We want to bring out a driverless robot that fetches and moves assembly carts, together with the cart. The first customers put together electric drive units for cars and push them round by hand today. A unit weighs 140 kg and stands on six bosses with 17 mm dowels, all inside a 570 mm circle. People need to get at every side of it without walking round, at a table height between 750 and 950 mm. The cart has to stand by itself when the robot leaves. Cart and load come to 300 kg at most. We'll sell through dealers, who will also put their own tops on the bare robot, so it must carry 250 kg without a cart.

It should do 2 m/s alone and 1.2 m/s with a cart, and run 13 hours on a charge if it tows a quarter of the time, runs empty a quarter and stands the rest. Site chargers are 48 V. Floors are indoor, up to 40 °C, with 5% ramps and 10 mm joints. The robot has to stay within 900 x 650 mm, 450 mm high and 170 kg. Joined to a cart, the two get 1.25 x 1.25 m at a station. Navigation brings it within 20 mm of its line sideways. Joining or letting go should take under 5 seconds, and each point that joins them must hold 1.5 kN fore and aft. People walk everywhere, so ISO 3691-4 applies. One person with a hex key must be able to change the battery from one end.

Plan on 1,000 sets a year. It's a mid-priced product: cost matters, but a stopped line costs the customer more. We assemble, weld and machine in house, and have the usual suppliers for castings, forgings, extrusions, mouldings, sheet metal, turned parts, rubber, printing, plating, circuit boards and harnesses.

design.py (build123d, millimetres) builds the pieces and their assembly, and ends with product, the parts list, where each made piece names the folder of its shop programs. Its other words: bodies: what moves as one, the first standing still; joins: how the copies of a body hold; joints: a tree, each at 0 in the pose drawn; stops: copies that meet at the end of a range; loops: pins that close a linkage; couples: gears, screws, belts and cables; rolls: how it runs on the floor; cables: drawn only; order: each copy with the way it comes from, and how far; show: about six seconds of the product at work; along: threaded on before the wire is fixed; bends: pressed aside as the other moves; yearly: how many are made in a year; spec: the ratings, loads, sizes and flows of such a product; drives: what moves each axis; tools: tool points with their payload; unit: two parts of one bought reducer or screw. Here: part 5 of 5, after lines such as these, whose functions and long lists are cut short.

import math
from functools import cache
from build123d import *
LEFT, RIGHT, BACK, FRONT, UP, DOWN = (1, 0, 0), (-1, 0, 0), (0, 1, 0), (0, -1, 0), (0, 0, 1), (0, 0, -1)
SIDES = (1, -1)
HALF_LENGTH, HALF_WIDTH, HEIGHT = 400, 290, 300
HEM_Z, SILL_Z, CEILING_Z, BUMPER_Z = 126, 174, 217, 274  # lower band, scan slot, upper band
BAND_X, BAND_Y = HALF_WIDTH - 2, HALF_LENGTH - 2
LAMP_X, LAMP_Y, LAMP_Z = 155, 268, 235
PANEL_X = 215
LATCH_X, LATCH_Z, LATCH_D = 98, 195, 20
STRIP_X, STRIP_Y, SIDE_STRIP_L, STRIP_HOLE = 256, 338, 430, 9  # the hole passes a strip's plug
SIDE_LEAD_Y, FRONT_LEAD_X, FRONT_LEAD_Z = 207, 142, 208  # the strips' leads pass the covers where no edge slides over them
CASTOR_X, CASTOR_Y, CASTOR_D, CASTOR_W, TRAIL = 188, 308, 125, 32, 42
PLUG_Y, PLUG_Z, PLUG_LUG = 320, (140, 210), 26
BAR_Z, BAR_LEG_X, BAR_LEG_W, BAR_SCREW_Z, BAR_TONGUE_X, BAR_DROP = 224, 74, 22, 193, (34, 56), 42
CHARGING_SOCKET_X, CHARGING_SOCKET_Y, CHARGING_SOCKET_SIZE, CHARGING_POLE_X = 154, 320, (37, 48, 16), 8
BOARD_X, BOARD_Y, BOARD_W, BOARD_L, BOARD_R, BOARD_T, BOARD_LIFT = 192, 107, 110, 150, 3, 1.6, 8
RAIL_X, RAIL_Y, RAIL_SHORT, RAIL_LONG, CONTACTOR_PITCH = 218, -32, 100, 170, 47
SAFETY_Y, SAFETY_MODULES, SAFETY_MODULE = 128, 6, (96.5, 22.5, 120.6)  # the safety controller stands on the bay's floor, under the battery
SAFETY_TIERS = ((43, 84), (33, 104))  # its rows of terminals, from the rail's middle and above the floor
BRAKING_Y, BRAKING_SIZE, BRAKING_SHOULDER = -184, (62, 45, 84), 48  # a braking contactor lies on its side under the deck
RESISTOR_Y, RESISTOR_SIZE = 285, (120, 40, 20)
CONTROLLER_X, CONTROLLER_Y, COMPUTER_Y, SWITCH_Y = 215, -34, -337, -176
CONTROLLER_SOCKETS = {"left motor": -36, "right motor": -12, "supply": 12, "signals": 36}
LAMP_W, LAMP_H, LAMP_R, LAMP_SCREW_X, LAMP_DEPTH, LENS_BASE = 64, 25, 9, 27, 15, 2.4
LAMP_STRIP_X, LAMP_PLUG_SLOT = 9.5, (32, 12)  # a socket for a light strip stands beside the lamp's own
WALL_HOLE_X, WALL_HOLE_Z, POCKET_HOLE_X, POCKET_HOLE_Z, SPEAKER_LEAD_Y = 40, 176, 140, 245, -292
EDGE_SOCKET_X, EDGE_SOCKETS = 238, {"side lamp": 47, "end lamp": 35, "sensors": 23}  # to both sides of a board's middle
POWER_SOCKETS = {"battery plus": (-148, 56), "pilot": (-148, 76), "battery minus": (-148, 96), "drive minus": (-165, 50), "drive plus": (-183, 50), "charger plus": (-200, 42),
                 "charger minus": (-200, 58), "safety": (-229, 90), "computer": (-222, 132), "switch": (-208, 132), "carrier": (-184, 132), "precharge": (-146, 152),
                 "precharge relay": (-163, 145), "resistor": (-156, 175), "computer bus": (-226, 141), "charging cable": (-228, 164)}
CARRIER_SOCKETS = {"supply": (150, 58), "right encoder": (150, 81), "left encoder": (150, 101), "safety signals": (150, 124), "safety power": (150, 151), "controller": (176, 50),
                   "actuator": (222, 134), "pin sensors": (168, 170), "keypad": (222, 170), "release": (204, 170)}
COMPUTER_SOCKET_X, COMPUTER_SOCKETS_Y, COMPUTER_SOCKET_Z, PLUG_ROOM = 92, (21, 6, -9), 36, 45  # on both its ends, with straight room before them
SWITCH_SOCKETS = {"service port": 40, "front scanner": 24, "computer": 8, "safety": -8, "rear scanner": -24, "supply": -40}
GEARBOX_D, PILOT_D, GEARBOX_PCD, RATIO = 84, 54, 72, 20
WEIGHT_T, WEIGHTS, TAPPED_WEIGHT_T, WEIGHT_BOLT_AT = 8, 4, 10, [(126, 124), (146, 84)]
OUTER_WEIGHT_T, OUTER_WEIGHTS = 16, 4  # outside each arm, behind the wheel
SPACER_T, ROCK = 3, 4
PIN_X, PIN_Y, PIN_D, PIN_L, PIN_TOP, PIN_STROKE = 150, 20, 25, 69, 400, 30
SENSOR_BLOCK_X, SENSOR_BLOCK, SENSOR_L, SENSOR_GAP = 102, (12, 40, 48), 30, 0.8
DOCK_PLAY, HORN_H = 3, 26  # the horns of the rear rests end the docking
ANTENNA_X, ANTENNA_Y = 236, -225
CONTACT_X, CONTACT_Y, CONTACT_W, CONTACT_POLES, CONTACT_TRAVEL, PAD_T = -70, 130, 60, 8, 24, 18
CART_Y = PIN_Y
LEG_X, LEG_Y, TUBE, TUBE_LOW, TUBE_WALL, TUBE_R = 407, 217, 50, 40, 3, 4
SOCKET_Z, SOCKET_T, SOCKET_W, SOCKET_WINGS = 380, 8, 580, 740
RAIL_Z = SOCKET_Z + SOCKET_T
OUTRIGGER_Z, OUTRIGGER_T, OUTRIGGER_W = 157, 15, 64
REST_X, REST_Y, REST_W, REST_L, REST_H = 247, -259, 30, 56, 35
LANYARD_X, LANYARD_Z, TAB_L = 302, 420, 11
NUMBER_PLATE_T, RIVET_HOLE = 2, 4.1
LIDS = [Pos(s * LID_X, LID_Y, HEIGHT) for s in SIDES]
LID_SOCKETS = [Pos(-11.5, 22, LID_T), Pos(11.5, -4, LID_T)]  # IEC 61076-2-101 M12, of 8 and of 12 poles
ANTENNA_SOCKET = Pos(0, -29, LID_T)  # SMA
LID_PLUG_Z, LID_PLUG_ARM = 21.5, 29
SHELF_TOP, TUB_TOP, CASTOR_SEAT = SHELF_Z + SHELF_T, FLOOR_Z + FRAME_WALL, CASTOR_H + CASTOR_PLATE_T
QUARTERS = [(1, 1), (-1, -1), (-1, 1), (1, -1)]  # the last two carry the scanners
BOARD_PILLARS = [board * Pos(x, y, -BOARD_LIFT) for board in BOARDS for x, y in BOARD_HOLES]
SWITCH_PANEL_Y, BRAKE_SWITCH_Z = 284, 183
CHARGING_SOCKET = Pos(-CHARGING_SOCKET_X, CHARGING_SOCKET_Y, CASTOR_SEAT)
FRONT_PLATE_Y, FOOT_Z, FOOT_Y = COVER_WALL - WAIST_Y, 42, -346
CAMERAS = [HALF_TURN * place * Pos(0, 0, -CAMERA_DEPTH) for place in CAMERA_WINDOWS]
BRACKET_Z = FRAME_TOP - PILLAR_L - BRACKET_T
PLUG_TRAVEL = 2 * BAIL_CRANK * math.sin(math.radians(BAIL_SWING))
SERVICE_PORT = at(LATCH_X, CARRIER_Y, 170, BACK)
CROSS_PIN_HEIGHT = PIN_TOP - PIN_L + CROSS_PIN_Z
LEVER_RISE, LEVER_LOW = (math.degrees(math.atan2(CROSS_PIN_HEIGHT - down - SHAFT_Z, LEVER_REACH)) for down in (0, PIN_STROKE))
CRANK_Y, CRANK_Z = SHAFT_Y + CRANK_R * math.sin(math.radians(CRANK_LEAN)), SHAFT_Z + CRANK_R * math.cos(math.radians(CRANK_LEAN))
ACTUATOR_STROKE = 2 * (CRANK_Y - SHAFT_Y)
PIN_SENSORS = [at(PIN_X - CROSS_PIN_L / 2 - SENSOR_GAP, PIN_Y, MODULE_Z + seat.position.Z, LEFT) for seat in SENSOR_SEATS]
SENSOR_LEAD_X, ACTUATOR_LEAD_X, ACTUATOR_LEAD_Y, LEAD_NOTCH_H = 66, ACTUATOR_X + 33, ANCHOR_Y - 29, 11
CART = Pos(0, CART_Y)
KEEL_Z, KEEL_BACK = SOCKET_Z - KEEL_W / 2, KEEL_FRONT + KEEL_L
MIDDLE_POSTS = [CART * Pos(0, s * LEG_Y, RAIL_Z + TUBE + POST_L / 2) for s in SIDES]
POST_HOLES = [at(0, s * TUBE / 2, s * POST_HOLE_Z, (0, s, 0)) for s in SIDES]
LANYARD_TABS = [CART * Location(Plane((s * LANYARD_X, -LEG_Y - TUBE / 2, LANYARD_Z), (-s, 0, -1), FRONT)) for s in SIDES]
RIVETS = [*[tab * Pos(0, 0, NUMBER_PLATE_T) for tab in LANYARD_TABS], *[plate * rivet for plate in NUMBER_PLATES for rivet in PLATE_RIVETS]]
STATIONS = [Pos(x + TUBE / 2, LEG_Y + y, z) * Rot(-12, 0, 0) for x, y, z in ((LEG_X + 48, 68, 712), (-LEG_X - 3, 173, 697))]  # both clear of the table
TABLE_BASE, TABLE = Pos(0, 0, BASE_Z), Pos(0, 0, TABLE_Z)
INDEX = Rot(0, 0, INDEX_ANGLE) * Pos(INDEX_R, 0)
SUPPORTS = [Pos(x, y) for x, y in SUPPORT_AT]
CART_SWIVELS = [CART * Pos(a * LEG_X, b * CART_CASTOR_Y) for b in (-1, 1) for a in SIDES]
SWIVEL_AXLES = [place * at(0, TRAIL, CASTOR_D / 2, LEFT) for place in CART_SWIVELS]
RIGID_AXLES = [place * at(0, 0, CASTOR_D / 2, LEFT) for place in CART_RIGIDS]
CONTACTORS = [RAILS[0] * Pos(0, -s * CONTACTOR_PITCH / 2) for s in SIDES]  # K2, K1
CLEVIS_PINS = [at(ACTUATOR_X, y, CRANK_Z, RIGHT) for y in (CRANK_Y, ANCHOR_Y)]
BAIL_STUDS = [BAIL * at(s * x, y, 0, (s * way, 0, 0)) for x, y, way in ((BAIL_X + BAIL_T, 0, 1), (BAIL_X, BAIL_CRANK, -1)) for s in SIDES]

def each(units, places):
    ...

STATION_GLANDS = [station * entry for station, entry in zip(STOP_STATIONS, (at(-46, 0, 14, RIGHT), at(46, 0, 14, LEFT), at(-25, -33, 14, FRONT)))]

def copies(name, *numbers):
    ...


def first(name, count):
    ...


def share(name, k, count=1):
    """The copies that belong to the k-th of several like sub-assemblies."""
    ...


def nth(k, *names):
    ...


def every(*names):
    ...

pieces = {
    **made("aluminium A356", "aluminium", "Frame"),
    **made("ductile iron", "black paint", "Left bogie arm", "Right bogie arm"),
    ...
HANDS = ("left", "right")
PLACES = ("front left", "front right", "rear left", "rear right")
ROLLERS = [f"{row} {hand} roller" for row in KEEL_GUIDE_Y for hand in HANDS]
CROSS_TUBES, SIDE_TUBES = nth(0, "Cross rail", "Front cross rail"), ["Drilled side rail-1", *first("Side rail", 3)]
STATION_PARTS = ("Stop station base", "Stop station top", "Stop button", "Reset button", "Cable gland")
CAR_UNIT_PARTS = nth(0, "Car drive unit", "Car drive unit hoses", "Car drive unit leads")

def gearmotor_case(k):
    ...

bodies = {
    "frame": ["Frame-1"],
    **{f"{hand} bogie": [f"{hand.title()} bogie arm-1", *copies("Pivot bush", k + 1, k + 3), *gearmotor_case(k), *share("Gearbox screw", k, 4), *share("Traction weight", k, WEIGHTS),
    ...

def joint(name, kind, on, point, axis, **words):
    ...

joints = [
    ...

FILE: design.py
    # Neither robot nor cart can move sideways. The robot aims at the middle between the cart's stilts, and on the keel it drives both wheels with equal torque:
    # the two leading pairs of rollers then turn each about its own axle, by 2.5 degrees for 23 of side error, until both stand in one line
    # The cart stands on its own castors; the robot drives under it nose first, along the keel, and backs out: a slide
    joint("cart", "slide", "frame", (0, CART_Y, KEEL_Z), FRONT, range=[-DOCK_PLAY, 1000], after={"pin drive": ACTUATOR_STROKE}, comes_out=True),
    *[joint(f"cart {name} swivel", "hinge", "cart", place.position + (0, 0, OUTRIGGER_Z), UP) for name, place in zip(PLACES, CART_SWIVELS)],
    *[joint(f"cart {name} wheel", "hinge", f"cart {name} swivel", axle.position, LEFT) for name, axle in zip(PLACES, SWIVEL_AXLES)],
    *[joint(f"cart middle {hand} wheel", "hinge", "cart", axle.position, LEFT) for hand, axle in zip(HANDS, RIGID_AXLES)],
    joint("turntable", "hinge", "cart", (CART * TABLE).position, UP, after={"table index": 10}, holds_by=["Index pin-1", "Table base-1"]),
    joint("table index", "slide", "turntable", (CART * TABLE * INDEX).position, UP, range=[0, 10]),
]

# The cart's seams and the cross shaft's are MAG welds.
joins = [
    *[[f"Pivot bush-{n}", f"{hand.title()} bogie arm-1", "press"] for k, hand in enumerate(HANDS) for n in (k + 1, k + 3)],
    *[[bush, f"Keel guide-{k + 1}", "press"] for k in range(len(ROLLERS)) for bush in share("Roller bush", k, 2)],
    *[[*nth(k, *pair), how] for k in (0, 1) for *pair, how in (("Tyre", "Wheel centre", "overmould"), ("Cross pin", "Coupling pin", "press"), ("Guide bush", "Pin guide", "press"),
                                                               ("Side light strip", "Side cover", "glue"))],
    *[[post, rail, "weld"] for k, post in enumerate(("Cable post-1", "Middle post-1")) for rail in (CROSS_TUBES[k], *nth(k, "Top rail"))],
    *[[catch, f"Side cover-{k + 1}", "glue"] for k in (0, 1) for catch in share("Corner catch", k, 2)],
    *[[nut, bracket, "press"] for nut, bracket in zip([*first("Cover nut", 6), *first("Speaker nut", 2)], [*first("Cover bracket", 4), *["Front bracket-1"] * 4])],
    *[[nut, bracket, "press"] for k, bracket in enumerate([*first("Lamp bracket", 2), *first("Scanner bracket", 2)]) for nut in share("Lamp nut", k, 4)],
    *[[insert, "Connector slide-1", "press"] for insert in ("Plunger nut-1", *first("Plug stud", 2))],
    *[[*nth(k, "Rivet mandrel", "Blind rivet"), "crimp"] for k in range(len(RIVETS))],
    *[[buffer, "Buffer bracket-1", "glue"] for buffer in first("Buffer", 2)],
    ["Front light strip-1", "Front cover-1", "glue"], ["Rear light strip-1", "Battery bar-1", "glue"],
    ["Lever grip-1", "Battery lever-1", "glue"],  # the tape fuses to itself round the bar
    *[[contactor, "Short rail-1", "snap"] for contactor in first("Contactor", 2)], ["Safety controller-1", "Long rail-1", "snap"],
    *[[lever, "Cross shaft-1", "weld"] for lever in ("Crank-1", *first("Pin lever", 4))],  # the levers on their inner sides, clear of the blocks
    *[[f"Leg-{k + 1}", other, "weld"] for k in range(4) for other in (*copies("Leg plate", k + 1, k + 5), CROSS_TUBES[k % 2], *nth(k % 2, "Top rail"), *SIDE_TUBES[k // 2::2])],
    *[["Socket plate-1", other, "weld"] for other in ("Keel-1", *CROSS_TUBES)],
    *[[cap, "Keel-1", "weld"] for cap in first("Keel cap", 2)], ["Keel wedge-1", "Keel cap-1", "weld"], ["Station plate-1", "Leg-1", "weld"], ["Station arm-1", "Leg-3", "weld"],
    ["Tool clip-1", "Side rail-2", "glue"],  # by its own tape
    *[["Car drive unit-1", support, "rests"] for support in first("Load support", len(SUPPORTS))],
]

# ---------------------------------------------------------------- order of assembly


def put(way, *lots, travel=60):
    """One step for each copy, or list of copies, that comes from that way."""
    return [{"put": [lot] if isinstance(lot, str) else lot, "from": way, "travel": travel} for lot in lots]


def group(name, start, *steps):
    return {"group": name, "steps": [{"put": [start]}, *steps]}


def castor(k, kind="Castor"):
    return nth(k, *[f"{kind} {part}" for part in ("head", "fork", "wheel", "tyre")])


def bogie_steps(k):
    out, inward, hand = (SIDES[k], 0, 0), (-SIDES[k], 0, 0), HANDS[k]
    return [group(f"{hand} drive wheel", f"Wheel centre-{k + 1}", {"put": nth(k, "Tyre"), "in_place": "poured"}),  # injected round the centre
            group(f"{hand} bogie", f"{hand.title()} bogie arm-1",
                  *put(out, f"Pivot bush-{k + 1}"), *put(inward, f"Pivot bush-{k + 3}", [*gearmotor_case(k), *nth(k, "Output shaft"), *bodies[f"{hand} rotor"]]),
                  *put(out, share("Gearbox screw", k, 4)), *put((0, 0, -SIDES[k]), nth(k, "Key")),
                  *put(out, *nth(k, "Wheel hub", "Axle washer", "Axle screw"), f"@{hand} drive wheel", nth(k, "Wheel ring"), share("Wheel screw", k, 6)),
                  *put(inward, *share("Traction weight", k, WEIGHTS), nth(k, "Tapped weight"), travel=200), *put(out, *share("Outer weight", k, OUTER_WEIGHTS), share("Weight washer", k, 2), share("Weight bolt", k, 2), travel=130),
                  *put(DOWN, castor(k)), *put(UP, nth(k, "Front castor screw"))),
            *put(out, f"@{hand} bogie", travel=300), *put(out, *nth(k, "Spacer disc", "Circlip"))]


def corner_steps(k):
    (a, b), n = QUARTERS[k], k % 2
    plate, bumper, bracket = nth(n, "Corner plate", "Bumper", "Lamp bracket") if k < 2 else nth(n, "Scanner corner plate", "Scanner bumper", "Scanner bracket")
    ways = ((2 * k, Vector(0, b, 0)), (2 * k + 1, Vector(a, 0, 0)))
    nuts = [step for lamp, way in ways for step in put(-way, share("Lamp nut", lamp, 2), travel=20)]
    lights = [step for lamp, way in ways for step in put(way, *nth(lamp, "Lamp board", "Lens"), share("Lamp screw", lamp, 2))]
    panel = [*put(DOWN, "Control panel-1"), *put(UP, every("Panel screw"))] if k == 0 else []
    scanner = [*put(DOWN, nth(n, "Scanner base", "Laser scanner")), *put(UP, share("Scanner screw", n, 4))] if k > 1 else []
    return [group(f"lamp unit {k + 1}", bracket, *nuts, *lights, *panel, *scanner),
            group(f"corner {k + 1}", plate, *put(DOWN, bumper, nth(k, "Bumper screw"), share("Proximity sensor", k, 2), share("Sensor screw", k, 2),
                                               share("Corner pillar", k, 3), f"@lamp unit {k + 1}", share("Pillar screw", k, 3))),
            *put(UP, f"@corner {k + 1}", share("Corner screw", k, 4), travel=150)]


order = [
    {"put": ["Frame-1"]},
    *put(DOWN, first("Castor plate", 2), every("Castor plate screw"), castor(2), castor(3), travel=200),
    *put(UP, every("Castor bolt"), ["Buffer bracket-1", "Switch bracket-1", "Charging socket-1"], every("Bracket screw", "Charging socket screw"), travel=30),
    *put(BACK, first("Buffer", 2), "Brake release switch-1"), *put(FRONT, "Panel nut-1", travel=45),
    group("cameras", "Camera bracket-1", *[step for k, way in enumerate(Plane(camera).z_dir for camera in CAMERAS)
                                           for step in (*put(way, nth(k, "Depth camera")), *put(-way, share("Camera screw", k, 2)))]),
    group("nose", "Front bracket-1", *put(FRONT, first("Speaker nut", 2)), *put(BACK, copies("Cover nut", 5, 6), "Camera grommet-1", "Speaker-1", every("Speaker screw")),
          *put(DOWN, "Charging contacts-1"), *put(UP, "@cameras", every("Foot screw"), travel=200)),
    *put(DOWN, "@nose", travel=200), *put(DOWN, every("Front bracket screw")),
    *[step for k in range(4) for step in (group(f"cover bracket {k + 1}", f"Cover bracket-{k + 1}", *put((RIGHT, LEFT)[k // 2], nth(k, "Cover nut"))), *put(DOWN, f"@cover bracket {k + 1}"))],
    *put(DOWN, every("Cover bracket screw")),
    *put(LEFT, "Pivot shaft-1", travel=400), *bogie_steps(0), *bogie_steps(1),
    *[group(f"{hand} contactor", f"Contactor bracket-{k + 1}", *put(BACK, nth(k, "Braking contactor"), share("Contactor screw", k, 2))) for k, hand in enumerate(HANDS)],
    *put(UP, ["Ethernet switch-1", "Braking resistor-1", "Motor controller-1", "Computer-1"], every("Unit screw"), ["Short rail-1", "Long rail-1"], every("Rail screw"),
         "Safety controller-1", "Battery shelf-1", every("Shelf screw"), travel=280),
    *put(UP, "@left contactor", "@right contactor", every("Contactor bracket screw"), first("Contactor", 2),
         first("Board pillar", len(BOARD_PILLARS)), ["Power board-1", "Carrier board-1"], every("Board screw")),
    group("lever", "Battery lever-1", {"put": ["Lever grip-1"], "in_place": "wound"}),
    group("connector", "Connector slide-1", *put(FRONT, first("Plug stud", 2)), *put(BACK, "Plunger nut-1", "Battery plug-1", first("Plug nut", 2), "@lever"),
          *put(RIGHT, "Lever stud-3", travel=20), *put(LEFT, "Lever stud-4", travel=20)),
    group("bar", "Battery bar-1", *put(DOWN, "Rear light strip-1")),
    group("carrier", "Connector carrier-1", *put(BACK, "Service port-1"), *put(FRONT, "Port nut-1"),
          *put(BACK, "@connector", first("Slide stud", 3), ["Lock sleeve-1", "Lock pin-1"], travel=35), *put(FRONT, first("Slide nut", 3)),
          *put(LEFT, "Lever stud-1"), *put(RIGHT, "Lever stud-2"), *put(UP, "@bar"), *put(FRONT, first("Bar nut", 2)), *put(BACK, first("Bar washer", 2), every("Bar screw"))),
    {"put": ["@carrier"], "from": BACK, "travel": 100}, *put(BACK, every("Carrier screw")),
    *put(UP, "Battery-1", travel=120),  # the first one, while the deck is off
    *[step for k in range(4) for step in corner_steps(k)],
    *[step for k, s in enumerate(SIDES) for step in (
        group(f"{HANDS[k]} cover", f"Side cover-{k + 1}", *put((-s, 0, 0), share("Corner catch", k, 2)), *put(DOWN, nth(k, "Side light strip"), travel=20)),
        *put((s, 0, 0), f"@{HANDS[k]} cover", share("Cover washer", k, 2), share("Cover screw", k, 2), travel=120))],
    group("front cover", "Front cover-1", *put(DOWN, "Front light strip-1", travel=20)),
    *put(FRONT, "@front cover", copies("Cover washer", 5, 6), copies("Cover screw", 5, 6), travel=120),
    group("rear cover", "Rear cover-1", *put(BACK, first("Push latch", 2)), *put(FRONT, first("Latch nut", 2))), *put(BACK, "@rear cover", travel=120),
    *[group(f"{hand} lid", f"Compartment lid-{k + 1}", *put(UP, nth(k, "Eight-pole socket", "Twelve-pole socket")), *put(DOWN, share("Socket nut", k, 2), nth(k, "Antenna socket")),
            *put(UP, nth(k, "Antenna nut"))) for k, hand in enumerate(HANDS)],
    *put(UP, "Deck-1", "@left lid", "@right lid", every("Lid screw")),  # the harness's tails are drawn up through the deck and wired to the lids
    group("cross shaft", "Cross shaft-1", *put(LEFT, "Pin lever-1", "Crank-1", "Pin lever-2", travel=100), *put(RIGHT, "Pin lever-3", "Pin lever-4", travel=100)),
    group("lifter", "@cross shaft", *put(LEFT, "Shaft block-1"), *put(RIGHT, "Shaft block-2")),
    group("pin sensors", "Sensor block-1", *put(RIGHT, first("Pin sensor", 2), first("Sensor nut", 2))),
    *[group(roller, f"Keel guide-{k + 1}", *put(DOWN, f"Roller bush-{2 * k + 1}"), *put(UP, f"Roller bush-{2 * k + 2}")) for k, roller in enumerate(ROLLERS)],
    group("module", "Module body-1", *put(UP, "Module lid-1", every("Module lid screw"), first("Pin guide", 2), first("Bow", 2), first("Rear rest", 2), "@pin sensors", nth(2, *STATION_PARTS)),
          *put(DOWN, every("Guide screw"), every("Module station screw")),
          *put(UP, first("Guide bush", 2), first("Coupling pin", 2), "@lifter", every("Block screw")), *put(LEFT, "Cross pin-1", travel=90), *put(RIGHT, "Cross pin-2", travel=90),
          *put(UP, "Actuator anchor-1", every("Anchor screw"), ["Actuator case-1", "Actuator rod-1"]), *put(LEFT, first("Clevis pin", 2)), *put(UP, first("E-clip", 2)),
          *put(UP, first("Roller washer", len(ROLLERS)), *[f"@{roller}" for roller in ROLLERS], first("Roller screw", len(ROLLERS)), "Spring contacts-1", every("Contact screw"), first("Antenna", 2)),
          *put(UP, "Trench cover-1", ["Left pin hood-1", "Right pin hood-1"], every("Hood screw"), travel=100)),
    *put(UP, "@module", every("Deck bolt"), first("Eight-pole plug", 2), first("Twelve-pole plug", 2)),
    group("cart frame", "Socket plate-1", *put(DOWN, "Keel-1"), *put(BACK, "Keel cap-1", "Keel wedge-1"), *put(FRONT, "Keel cap-2"), *put(UP, CROSS_TUBES, nth(0, "Middle post", "Cable post"), first("Top rail", 2)),
          *put(LEFT, copies("Leg", 1, 2), SIDE_TUBES[::2]), *put(RIGHT, copies("Leg", 3, 4), SIDE_TUBES[1::2]),
          *put(DOWN, share("Leg plate", 0, 4)), *put(UP, share("Leg plate", 1, 4)), *put(LEFT, ["Station plate-1", "Station arm-1"])),
    group("cart", "@cart frame", *put(DOWN, first("Stilt", 4), first("Outrigger", 2), every("Stilt bolt"), *[castor(k, "Cart castor") for k in range(4)],
                                      *[nth(k, "Rigid castor fork", "Rigid castor wheel", "Rigid castor tyre") for k in (0, 1)],
                                      first("Rest block", 2), every("Rest bolt"), "Contact pad-1", every("Pad screw"), travel=120),
          *put(DOWN, every("Rigid castor screw"), travel=40), *put(UP, every("Cart castor bolt"), first("Rest nut", 2), "Junction box-1", every("Junction screw"), "Tool clip-1", nth(0, *STATION_PARTS), nth(1, *STATION_PARTS)),
          *put(-Plane(STATIONS[0]).z_dir, every("Station screw")), *put(BACK, "Post grommet-1"),
          *put(FRONT, "Post grommet-2", "Number plate-1", first("Lanyard tab", 2)), *put(LEFT, "Number plate-2"),
          *[step for k, rivet in enumerate(RIVETS) for step in put(Plane(rivet).z_dir, nth(k, "Blind rivet", "Rivet mandrel"))],
          *put(UP, "Table base-1", every("Base screw"), "Guard ring-1", nth(0, "Table bearing outer ring", "Table bearing inner ring"), every("Ring screw"), "Table-1", every("Table screw"),
               ["Index block-1", "Stop block-1"], every("Fixture screw"), ["Index sleeve-1", "Index pin-1"], first("Table handle", 4), first("Load support", len(SUPPORTS)), first("Support washer", len(SUPPORTS)), every("Support screw"), travel=90)),
    *put(UP, "@cart", travel=420),  # the robot drives under it and raises its pins
    *put(UP, CAR_UNIT_PARTS),
]


# ---------------------------------------------------------------- harness

BOARD_TOP = SHELF_TOP + BOARD_LIFT + BOARD_T
POST_OUT, POST_IN = (place.position for place in each(MIDDLE_POSTS[:1], POST_HOLES))
INNER_TERMINAL_X, OUTER_TERMINAL_X, TERMINAL_Z = RAIL_X - 29, RAIL_X + 29, SHELF_TOP + 34
(K2_MAIN, K2_COIL), (K1_MAIN, K1_COIL) = ([place.position.Y + s * 11 for s in SIDES] for place in CONTACTORS)
POLE_X, POLE_Y = RAIL_X - BRAKING_SIZE[0] / 2, BRAKING_Y + BRAKING_SHOULDER - 6  # where the leads enter a braking contactor


def lead(d, corners, colour="black", on="frame", start=None, held=1):
    """A cable laid by its corners, bent at 3.3 diameters; its first points may be held by another body."""
    spots = [Vector(c) for c in corners]
    ways = [(b - a).normalized() for a, b in zip(spots, spots[1:])]
    points = [(spots[0], ways[0])]
    for spot, before, after in zip(spots[1:], ways, ways[1:]):
        leg = 3.3 * d * math.tan(math.radians(before.get_angle(after)) / 2)
        points += [(spot - before * leg, before), (spot + after * leg, after)]
    points.append((spots[-1], ways[-1]))
    return {"d": d, "finish": f"{colour} rubber", "through": [[start if start and k < held else on, *point] for k, point in enumerate(points)]}


def rise(socket, z):
    """From a board's socket up to the height at which the cable runs."""
    return [(*socket, BOARD_TOP), (*socket, z)]


def drop(socket, z):
    return rise(socket, z)[::-1]


def crossing(y, z, start, end):
    """Down one cable way from (x, z), under the battery and up the other."""
    return [(start[0], y, start[1]), (start[0], y, z), (end[0], y, z), (end[0], y, end[1])]


def battery_lead(d, colour, socket, k):
    """It loops under the plug, passes beside the carrier and runs over the safety controller to the right cable way."""
    x, y, z, pole, low = 24 + 12 * k, -131 - 11 * k, 266 + 10 * k, 9 * (k - 1), 66 + 9 * k
    return lead(d, [(pole, PLUG_Y, PLUG_Z[0]), (pole, PLUG_Y, low), (62, PLUG_Y, low), (62, 244 + 11 * k, low), (x, 220 + 11 * k, 203), (x, y, 203), (-131, y, 203), (-131, y, z), (-131, -10, z),
                    *drop(POWER_SOCKETS[socket], z)], colour, start="battery plug")


def controller_plug(name, x, z=SHELF_TOP + 17):
    """Straight out of a socket of the motor controller, as far as x."""
    y = CONTROLLER_Y + CONTROLLER_SOCKETS[name]
    return [(CONTROLLER_X - 47, y, z), (x, y, z)]


def computer_plug(s, k, x=0):
    """Straight out of the k-th socket in one end of the computer, at least as far as a plug and a bend need."""
    y, z = COMPUTER_Y + COMPUTER_SOCKETS_Y[k], SHELF_TOP + COMPUTER_SOCKET_Z
    return [(s * COMPUTER_SOCKET_X, y, z), (s * max(x, COMPUTER_SOCKET_X + PLUG_ROOM + 15), y, z)]


def switch_plug(name, z):
    return [(SWITCH_SOCKETS[name], SWITCH_Y, z), (SWITCH_SOCKETS[name], SWITCH_Y, 74)]


def safety_terminal(k, z, end=1):
    """Down into the k-th terminal of the safety controller's lower row, counted from the right: at its rear (1) or front (-1)."""
    reach, height = SAFETY_TIERS[0]
    x, y = (k + 4.5 - 2 * SAFETY_MODULES) * SAFETY_MODULE[1] / 4, SAFETY_Y + end * reach
    return [(x, y, z), (x, y, TUB_TOP + height)]


def through_corner(s, y, inward, up):
    """From y along a side shelf, through the hollow rear corner and into the bay; inward and up place the cable in the bundle."""
    x, z = s * (POCKET_HOLE_X - inward), POCKET_HOLE_Z + up
    return [(x, y, z), (x, 232 + up, z), (x, 232 + up, 194 + inward)]


def to_safety(k, *way):
    """Through a rear corner to the k-th terminal."""
    *_, (_, y, z) = corner = through_corner(*way)
    (x, *_), _ = terminal = safety_terminal(k, z)
    return [*corner, (x if x < 0 else 90, y, z), *terminal]  # those from the left turn off before the battery's leads


def under_lid(s, k, z):
    """From the tail of a lid's k-th socket down to z."""
    x, y, seat = (LIDS[s < 0] * LID_SOCKETS[k]).position
    return [(x, y, seat - 15), (x, y, z)]


def lid_plug(s, k):
    """From behind into the module's plug on that socket."""
    end = (LIDS[s < 0] * LID_SOCKETS[k] * Pos(0, LID_PLUG_ARM, LID_PLUG_Z)).position
    return [end + (0, 35, 0), end]

def side_leads(s, hand):
    motor = lead(7, [(s * 104, -46, 110), (s * 148, -46, 110), (s * 148, -160, 135), (s * 148, -160, TERMINAL_Z), (s * POLE_X, POLE_Y, TERMINAL_Z)], "orange", start=f"{hand} bogie", held=2)
    way = [(129, -163, 150), (129, -163, 276), (129, 10, 276)] if s > 0 else [(-134, -153, 145), (-134, -153, 184), (129, -153, 184), (129, -153, 269), (129, 10, 269)]
    encoder = lead(6, [(s * 104, -46, 90), (s * 134, -46, 90), (s * 134, -95, 118), *way, *drop(CARRIER_SOCKETS[f"{hand} encoder"], way[-1][2])], "green", start=f"{hand} bogie", held=2)
    camera = lead(3.5, [*computer_plug(s, 0), (s * 152, -283, 265), (s * 152, -283, 154), (s * 4, -283, 154), (s * 4, -319, 154), (s * 91, -314.5, 142), (CAMERAS[s < 0] * Pos(37, 0)).position])
    x, y, z = (LIDS[s < 0] * ANTENNA_SOCKET).position
    antenna = [lead(3, [(s * ANTENNA_X, ANTENNA_Y + 18, 319), (s * ANTENNA_X, -190, 319), (s * 190, y, 334), (x, y, 334), (x, y, z + 9)]),
               lead(3, [(x, y, z - 11), (x, y, 279), (s * 219, -176, 289), (s * 219, -276, 280), (s * 78, -276, 272), (s * 78, -305, 272)])]
    # A loop in the strip's lead lets the side cover be laid down beside the robot before it is unplugged
    strip = lead(2.5, [(s * STRIP_X, SIDE_LEAD_Y, CEILING_Z - 1), (s * STRIP_X, SIDE_LEAD_Y, 245), (s * 269, 185, 245), (s * 269, -10, 245), (s * 269, -10, 263), (s * 269, BOARD_Y, 263),
                       *drop((s * EDGE_SOCKET_X, BOARD_Y), 263)], "white")
    return [motor, encoder, camera, *antenna, strip]


def corner_leads(a, b):
    def socket(name):
        return a * EDGE_SOCKET_X, BOARD_Y + b * EDGE_SOCKETS[name]

    def there(*corners):
        return [(a * x, b * y, z) for x, y, z in corners]

    side, end, sensors = (socket(name) for name in EDGE_SOCKETS)
    return [lead(3, [*rise(side, 260), (a * 263, side[1], 260), (a * 263, side[1], LAMP_Z), *there((263, 214, LAMP_Z), (250, 240, LAMP_Z), (250, LAMP_Y, LAMP_Z), (BAND_X - LAMP_DEPTH, LAMP_Y, LAMP_Z))]),
            lead(3, [*rise(end, 270), (a * 260, end[1], 270), *there((260, 369, 270), (112, 369, 270), (112, 369, LAMP_Z), (LAMP_X, 355, LAMP_Z), (LAMP_X, BAND_Y - LAMP_DEPTH, LAMP_Z))]),
            lead(3, [*rise(sensors, 280), (a * 270, sensors[1], 280), *there((270, 258, 280))], "grey"),
            lead(3, there((264, 284, 280), (252, 284, 280), (235, 335, 280), (165, 350, 280), (165, 374, 280)), "grey")]


def charger_lead(colour, socket, k):
    x, y = -224 - 6 * k, -292 - 7 * k
    return lead(5, [(-34 - 9 * k, -300, FOOT_Z), (-34 - 9 * k, -300, 80), (-128, y, 185), (-128, y, 257), (x, y, 257), (x, -250, 262), (x, -205, 272), (x, -186, 290), (x, -10, 290),
                    *drop(POWER_SOCKETS[socket], 290)], colour)


def charging_cable_lead(colour, s):
    x, y, z = (CHARGING_SOCKET * Pos(s * CHARGING_POLE_X, -CHARGING_SOCKET_SIZE[1] / 2, CHARGING_SOCKET_SIZE[2] / 2)).position
    u, v = POWER_SOCKETS["charging cable"]
    return lead(4, [(x, y, z), (x, y - 10, z), (-186 + 4 * s, 250 + 4 * s, 200), (u + 2.5 * s, 208 + 2.5 * s, 270), *drop((u + 2.5 * s, v), 270)], colour)


def lanyard(s, tab):
    eye, y = (tab * Pos(TAB_L, 0, NUMBER_PLATE_T)).position, CART_Y + REST_Y
    return {**lead(1.5, [eye, (s * (REST_X + 36), y + 6, RAIL_Z + 2), (s * (REST_X + 20), y, RAIL_Z + 2), (s * (REST_X + 6), y, RAIL_Z + 20)], on="cart"), "finish": "stainless steel"}


# Supply rails
#   48 V, 60 A peak: battery (its own fuse and BMS) -> power board (10 mm2, red and black; pilot and CAN grey)
#     When a full or cold battery takes no charge, a chopper on the power board holds this rail between 56 and 57.2 V, under the converters' 60.
#     Its resistor (white cable) then takes 580 W; a stop with 250 kg on the deck returns 527 W at most
#   Charging, 35 A: contacts -> 6 mm2, red and black -> two studs and an ideal diode on the power board, which keeps the bare contacts dead -> battery
#   Charging by cable, 12 A: shrouded socket behind the rear cover -> 2.5 mm2, red and black -> 15 A fuse on the power board -> battery
#   48 V drive rail, 50 A peak: power board -> torque-off contactors K1 and K2 in series, 80 A -> motor controller (6 mm2, red; return black)
#     Before they close, a relay on the power board charges the controller's capacitors for 1 s through a fuse, a 56 ohm PTC and a 6 mm2 lead
#   24 V logic, 5 A, of which 3.5 are used: first converter -> a fuse each for computer, Ethernet switch, safety controller with scanners, carrier board, lights.
#     The motor controller's logic hangs on the carrier board by its own fuse, and stays awake through a stop
#   24 V outputs, 5 A, of which 3.9 are used: second converter -> the safety controller's outputs, and past them the pin actuator's fused bridge
#   5 V, 1 A: a converter on each board -> its processor and, through a fuse, its proximity sensors
#   The keypad's power button starts both 24 V converters by two wires of its own; the power board's processor holds them on, and lets go to switch off
# Running time, on 1632 Wh
#   Standing load: computer and cameras 29 W, safety controller and scanners 18, switch, boards and motor controller 9, dimmed lights 8, coils 11, brakes 6: 88 W from the battery
#   Driving at 1.2 m/s adds 102 W with the cart and 35 W without. Towing a quarter of the time and running empty another, it lasts 13.3 h; towing without a halt, 8.6 h
# Data
#   CAN, grey: computer -> power board, battery -> carrier board, keypad -> motor controller. It carries speeds, odometry and the orders for the pins
#     A TVS array guards it at each socket by which it leaves a board
#   Ethernet, blue: computer, safety controller, both scanners, service port. Cameras, speaker, antennas: computer
#   Lamps, side strips and proximity sensors: the board on their side. Front and rear strips: the second socket of the nearest lamp board
# Drivers
#   Each wheel motor, 25 A peak: a channel of the motor controller -> braking contactor K4 (left) or K3 (right), 40 A, which shorts the phases when dropped -> orange cable
#   Each brake, 0.5 A: its own output of the safety controller, and nothing else -> violet cable -> carrier board, which halves the voltage once it has lifted -> green cable
#   Pin actuator, 2 A: bridge on the carrier board -> force-guided relay -> left 12-pole socket, on doubled pins
#   The coils of K1 to K4, of that relay and of the precharge relay: an output of the safety controller each, with a contact read back, by violet cables
# Inputs of the safety controller
#   Scanners: yellow cables. Their fields follow speed, direction and the pins; the limit is 2 m/s alone and 1.2 m/s with a load or unless the pins are down
#   Encoders: green cables -> carrier board -> brown cable. The safety controller feeds each with 5 V of its own and checks sine and cosine, both with their complements,
#     against each other: a dead or frozen line is a stop, not a standstill. The motor controller listens in, and feeds the Hall sensors
#   Pin sensors (left 8-pole socket) and the brake release switch's NO and NC contacts, which must disagree: carrier board -> brown cable
#     On release it keeps K1 and K2 open and lifts K3, K4 and both brakes, so the wheels roll freely; above 0.7 m/s it drops them again
#   The robot's stop station, two channels and reset, always live: right 8-pole socket
#   The cart's stop stations, two channels and reset: junction box -> long tracks of the pad -> spring contacts -> right 12-pole socket.
#     A bridge on the short tracks says that a cart is there; its loop is ignored only while that bridge is open and the pins are down
# Stopping
#   A stop cuts the pin actuator, watches the wheels ramp down, and then drops K1 to K4 and the brakes; at once if the ramp isn't kept
#   The cart stands on its own castors, so the drive wheels carry about 920 N with or without it, and at a friction of 0.4 they pass 368 N
#   With a cart: 0.5 m/s2, 220 N (275 N with 250 kg on the cart), 1.44 m from 1.2 m/s, in a field that reaches 1.9 m beyond the cart
#   Down a 5 % slope the grip leaves 0.3 m/s2 with a cart, so slopes are mapped for 0.3 m/s, and no field is shorter than 0.4 m
# The leads are tied to each other every 100 mm and end in plugs, lugs or ferrules, of which only the module's are drawn
cables = [
    battery_lead(8, "red", "battery plus", 0), battery_lead(6, "grey", "pilot", 1), battery_lead(8, "black", "battery minus", 2),
    charger_lead("red", "charger plus", 0), charger_lead("black", "charger minus", 1),
    charging_cable_lead("red", -1), charging_cable_lead("black", 1),
    lead(5, [*rise(POWER_SOCKETS["resistor"], 284), (-135, 143, 284), *through_corner(-1, 142, 0, 4), (-10, 236, 194), (-10, 236, 46), (-10, RESISTOR_Y - RESISTOR_SIZE[1] / 2, 46)], "white"),
    # Drive rail, precharge and phases
    lead(5, [*rise(POWER_SOCKETS["drive plus"], TERMINAL_Z), (-165, K1_MAIN, TERMINAL_Z), (-INNER_TERMINAL_X, K1_MAIN, TERMINAL_Z)], "red"),
    lead(5, [(-x, y, TERMINAL_Z) for x, y in ((OUTER_TERMINAL_X, K1_MAIN), (264, K1_MAIN), (264, K2_MAIN), (OUTER_TERMINAL_X, K2_MAIN))], "red"),
    lead(5, [(-INNER_TERMINAL_X, K2_MAIN, TERMINAL_Z), (-160, K2_MAIN, TERMINAL_Z), *crossing(-131, 184, (-148, 250), (129, 243)), *controller_plug("supply", 129, 243)[::-1]], "red"),
    lead(5, [*rise(POWER_SOCKETS["drive minus"], 258), (-148, 10, 258), (-141, -90, 252), *crossing(-138, 184, (-141, 252), (129, 249)), *controller_plug("supply", 129, 249)[::-1]]),
    lead(5, [*rise(POWER_SOCKETS["precharge"], 290), (-195, 90, 290), (-195, K2_MAIN, 290), (-195, K2_MAIN, 266)], "red"),
    lead(7, [*controller_plug("left motor", 144.5), (144.5, POLE_Y, 251), (POLE_X, POLE_Y, 251)], "orange"),
    lead(7, [*controller_plug("right motor", 136.5), *crossing(-171, 184, (136.5, 246), (-148, 251)), (-POLE_X, POLE_Y, 251)], "orange"),
    # 24 V and CAN
    lead(4, [*computer_plug(-1, 1, 236), (-236, -250, 265), (-236, -205, 272), (-236, -186, 290), (-236, 100, 290), *drop(POWER_SOCKETS["computer bus"], 290)], "grey"),
    lead(4, [*computer_plug(-1, 2, 241), (-241, -250, 265), (-241, -205, 272), (-241, -186, 290), (-241, -90, 290), (-241, 60, 282), *drop(POWER_SOCKETS["computer"], 282)]),
    lead(5, [*rise(POWER_SOCKETS["carrier"], 272), (-158, 70, 272), (-148, -20, 272), *crossing(-146, 193, (-146, 272), (129, 262)), (129, 10, 262), *drop(CARRIER_SOCKETS["supply"], 262)], "grey"),
    lead(4, [*controller_plug("signals", 148), (148, 26, 258), *drop(CARRIER_SOCKETS["controller"], 262)], "grey"),
    lead(4, [*rise(POWER_SOCKETS["switch"], 279), (-160, 40, 279), (-140, -60, 279), (-140, -165, 279), (-131, -165, 203), (-70, -165, 203), (-40, -160, 170), *switch_plug("supply", 120)]),
    lead(5, [*rise(POWER_SOCKETS["safety"], 266), (-178, 158, 266), (-149, 163, 256), *to_safety(4, -1, 184, -6, 4)]),
    lead(4, [*rise(CARRIER_SOCKETS["keypad"], 262), (226, 196, 262), (226, 222, 240), (PANEL_X, 300, 237), (PANEL_X, 340, 237)], "grey"),
    # Ethernet
    lead(5, [*computer_plug(1, 1, 163), (163, -274, 265), (163, -274, WALL_HOLE_Z - 3), (WALL_HOLE_X - 3, -288, WALL_HOLE_Z - 3), (WALL_HOLE_X - 3, -245, WALL_HOLE_Z - 3),
             *switch_plug("computer", 150)], "blue"),
    lead(5, [(193, -303, BRACKET_Z), (193, -303, 274), (132, -296, 274), (132, -296, WALL_HOLE_Z + 3), (WALL_HOLE_X - 3, -294, WALL_HOLE_Z + 3), (WALL_HOLE_X - 3, -245, WALL_HOLE_Z + 3),
             *switch_plug("front scanner", 165)], "blue"),
    lead(5, [(-193, 303, BRACKET_Z), (-193, 303, 280), *[(-3 - POCKET_HOLE_X, y, z) for y, z in ((297, 280), (297, POCKET_HOLE_Z), (249, POCKET_HOLE_Z), (249, 181))], (-85, 249, 181),
             (-85, -30, 176), *switch_plug("rear scanner", 140)], "blue"),
    lead(5, [(SERVICE_PORT * Pos(0, 0, -32)).position, (LATCH_X, 180, 170), (LATCH_X, -30, 176), *switch_plug("service port", 140)], "blue"),
    lead(4, [(-56, SAFETY_Y, 147), (-56, SAFETY_Y, 198), (-20, -30, 178), *switch_plug("safety", 140)], "blue"),
    # Outputs of the safety controller: the coils of K1, K2, K3 and K4, the precharge relay, then brakes and pin actuator
    *[lead(3, [(-INNER_TERMINAL_X, y, POCKET_HOLE_Z + up), *to_safety(k, -1, y, 8.5, up)], "violet") for k, y, up in ((2, K1_COIL, 0.4), (1, K2_COIL, -2.8))],
    lead(3, [(-POLE_X, POLE_Y, 239), (-168, POLE_Y, 239), (-168, -112, 239), *to_safety(0, -1, -112, 8.5, -6)], "violet"),
    lead(3, [(POLE_X, POLE_Y, 239), (168, POLE_Y, 239), (160, -105, 236), *to_safety(17, 1, -85, 8, -7)], "violet"),
    lead(3, [*rise(POWER_SOCKETS["precharge relay"], 268), (-144, 172, 266), *to_safety(7, -1, 188, -2, 9)], "violet"),
    lead(5, [*rise(CARRIER_SOCKETS["safety power"], 270), *to_safety(18, 1, 188, -4, 2)], "violet"),
    # Its inputs
    lead(5, [*rise(CARRIER_SOCKETS["safety signals"], 264), *to_safety(16, 1, 175, 3, 5)], "brown"),
    lead(4, [*under_lid(-1, 1, 272), (-156, -80, 272), *to_safety(6, -1, -20, 5, 8.5)], "grey"),
    lead(4, [*under_lid(-1, 0, 268), (-170, -80, 254), *to_safety(5, -1, -30, 5, 4.3)], "grey"),
    lead(5, [(-199, 297, BRACKET_Z), (-199, 297, 280), *[(3 - POCKET_HOLE_X, y, z) for y, z in ((288, 280), (288, POCKET_HOLE_Z), (249, POCKET_HOLE_Z), (249, 187))], (3, 249, 187),
             *safety_terminal(8, 187)], "yellow"),
    lead(5, [(199, -297, BRACKET_Z), (199, -297, 282), (140, -288, 282), (140, -288, WALL_HOLE_Z + 10), (WALL_HOLE_X + 4, -288, WALL_HOLE_Z + 2), (WALL_HOLE_X + 4, -200, WALL_HOLE_Z - 1),
             *safety_terminal(15, WALL_HOLE_Z - 1, -1)], "yellow"),
    lead(3, [*rise(CARRIER_SOCKETS["release"], 270), (234, 192, 270), (234, 222, 231), (195, 247, 228), (CASTOR_X, 222, BRAKE_SWITCH_Z), (CASTOR_X, SWITCH_PANEL_Y - 40, BRAKE_SWITCH_Z)]),
    lead(4, [*under_lid(1, 0, 272), (160, -40, 280), (160, 140, 280), *drop(CARRIER_SOCKETS["pin sensors"], 280)]),
    lead(4, [*under_lid(1, 1, 273), (178, -90, 273), *drop(CARRIER_SOCKETS["actuator"], 273)]),
    # Sides, corners, lights and speaker
    *[cable for s, hand in zip(SIDES, HANDS) for cable in side_leads(s, hand)],
    *[cable for quarter in QUARTERS for cable in corner_leads(*quarter)],
    lead(2.5, [(-130, -STRIP_Y, CEILING_Z - 3), (-FRONT_LEAD_X, -STRIP_Y, CEILING_Z - 4), (-FRONT_LEAD_X, -288, FRONT_LEAD_Z - 4), (-FRONT_LEAD_X, -288, 228), (-236, -288, 228), (-236, -320, 228),
               (LAMP_STRIP_X - LAMP_X, -340, 228), (LAMP_STRIP_X - LAMP_X, LAMP_DEPTH - BAND_Y, LAMP_Z)], "white"),  # with a loop, as at the sides
    lead(2.5, [(100, 360, 222.5), (122, 360, 222.5), (122, 325, 230), (LAMP_X + LAMP_STRIP_X, 325, LAMP_Z), (LAMP_X + LAMP_STRIP_X, BAND_Y - LAMP_DEPTH, LAMP_Z)], "white", start="battery bar"),
    lead(3, [(0, -305, 250), (0, SPEAKER_LEAD_Y, 250), (0, SPEAKER_LEAD_Y, 124)]),
    # On the module: actuator (flat on the lid, under the rest blocks of a cart either way round), pin sensors, spring contacts, stop station
    lead(5, [(ACTUATOR_LEAD_X, ACTUATOR_LEAD_Y, CRANK_Z - 17), (ACTUATOR_LEAD_X, ACTUATOR_LEAD_Y, 317), (236, ACTUATOR_LEAD_Y, 317), (236, -30, 317), *lid_plug(1, 1)], start="actuator swing"),
    *[lead(3, [tail, (SENSOR_LEAD_X, PIN_Y, tail.Z), (SENSOR_LEAD_X, 0, z), (SENSOR_LEAD_X, -30, z), *lid_plug(1, 0)])
      for tail, z in (((sensor * Pos(0, 0, -SENSOR_L)).position, z) for sensor, z in zip(PIN_SENSORS, (320, 316)))],
    lead(5, [(CONTACT_X - 22, CONTACT_Y - 19, 330), (CONTACT_X - 22, -30, 326), *lid_plug(-1, 1)], "grey"),
    lead(5, [STATION_GLANDS[2].position, (STATION_GLANDS[2] * Pos(0, 0, 26)).position, (-236, 230, 317), (-236, -20, 317), *lid_plug(-1, 0)], "grey"),
    # On the cart
    lead(4, [(CONTACT_X, CONTACT_Y, SOCKET_Z), (CONTACT_X, CONTACT_Y, RAIL_Z)], "grey", on="cart"),
    *[lead(5, [(CONTACT_X + 45, 135 - 8 * s, 450), (s * 3.5, 135 - 8 * s, 450), (s * 3.5, 180, POST_IN.Z), (s * 3.5, CART_Y + LEG_Y, POST_IN.Z), (s * 3.5, CART_Y + LEG_Y, POST_OUT.Z), (s * 3.5, 284, POST_OUT.Z),
               (s * 70, 266, 775), (end.X - s * 94, 266, 775), end - (s * 34, 0, 0), end], "grey", on="cart")
      for s, end in zip(SIDES, (gland.position for gland in STATION_GLANDS))],
    *[lanyard(s, tab) for s, tab in zip(SIDES, LANYARD_TABS)],
]


product = {
    "name": "Mobile robot with pin coupling module and assembly cart",
    "yearly": 1000,
    "pieces": pieces,
    "bodies": bodies,
    "joins": joins,
    "joints": joints,
    "stops": [*[{"joint": f"{hand} bogie", "at": end, "between": [piece, "Frame-1"]} for k, hand in enumerate(HANDS)
                for end, piece in ((-ROCK, f"{hand.title()} bogie arm-1"), (ROCK, share("Traction weight", k, WEIGHTS)[1]))],
              *[{"joint": f"{hand} pin", "at": end, "between": nth(k, "Cross pin", "Pin guide")} for k, hand in enumerate(HANDS) for end in (-PIN_STROKE, 0)],
              *[{"joint": "battery plug", "at": end, "between": ["Connector slide-1", "Slide stud-1"]} for end in (-PLUG_TRAVEL, 0)],
              *[{"joint": "battery bar", "at": end, "between": [piece, "Connector carrier-1"]} for end, piece in ((-BAR_DROP, "Battery bar-1"), (0, "Bar nut-1"))],
              {"joint": "cart", "at": -DOCK_PLAY, "between": ["Socket plate-1", "Rear rest-1"]}],
    "loops": [{"between": ["pin drive", "cross shaft"], "at": CLEVIS_PINS[0].position, "axis": LEFT},
              *[{"type": "slot", "between": ["cross shaft", f"{hand} pin"], "at": (s * PIN_X, PIN_Y, CROSS_PIN_HEIGHT), "axis": LEFT,
                 "along": Vector(FRONT).rotate(Axis.X, -LEVER_RISE)} for s, hand in zip(SIDES, HANDS)],
              {"type": "slot", "between": ["battery plug", "battery lever"], "at": BAIL_STUDS[2].position, "axis": LEFT, "along": BACK}],
    "bends": [[latch, "Connector carrier-1"] for latch in first("Push latch", 2)],
    "couples": [{"follows": f"{hand} rotor", "drive": f"{hand} wheel", "ratio": RATIO, "between": nth(k, "Motor rotor", "Output shaft"), "unit": True} for k, hand in enumerate(HANDS)],
    "drives": [*[{"joint": f"{hand} wheel", "by": nth(k, "Motor stator", "Motor rotor"), "rated": 23, "peak": 47, "speed": 1146, "brake": True} for k, hand in enumerate(HANDS)],
               {"joint": "pin drive", "by": ["Actuator case-1", "Actuator rod-1"], "rated": 500, "peak": 500, "speed": 5, "brake": True}],  # its screw locks itself
    "tools": [{"on": "Deck-1", "at": (0, 0, HEIGHT), "payload_kg": 250}],
    "rolls": {"along": FRONT, "wheels": [*[[f"{hand} wheel", f"Tyre-{k + 1}"] for k, hand in enumerate(HANDS)],
                                         *[[f"{place} castor wheel", f"Castor tyre-{k + 1}"] for k, place in enumerate(PLACES)],
                                         *[[f"cart {place} wheel", f"Cart castor tyre-{k + 1}"] for k, place in enumerate(PLACES)],
                                         *[[f"cart middle {hand} wheel", f"Rigid castor tyre-{k + 1}"] for k, hand in enumerate(HANDS)]]},
    "cables": cables,
    "order": order,
    "show": [{"light": True, "seconds": 0.3}, {"move": {"roll": 900}, "seconds": 1.5}, {"move": {"pin drive": ACTUATOR_STROKE}, "seconds": 0.7},
             {"move": {f"{place} swivel": 180 for place in PLACES}, "seconds": 0.3}, {"move": {"roll": 0, "cart": 900}, "seconds": 1.4},
             {"move": {f"{place} swivel": 0 for place in PLACES}, "seconds": 0.3}, {"move": {"roll": 900, "cart": 0}, "seconds": 1.4}, {"move": {"pin drive": 0}, "seconds": 0.7}],
    # 159 kg for the robot with module and weights; the cart's 140 kg is an estimate.
    "spec": {"grams": 299000, "volts": 48, "run_hours": 13,
             "work": [{"drive": "pin drive", "by": "motor", "out": "left pin", "travel": PIN_STROKE, "newtons": 200, "rated": 500}],
             "loads": [{"on": pin, "newtons": 1500, "way": BACK, "at": (s * PIN_X, PIN_Y, SOCKET_Z + SOCKET_T / 2)} for s, pin in zip(SIDES, first("Coupling pin", 2))]},
}
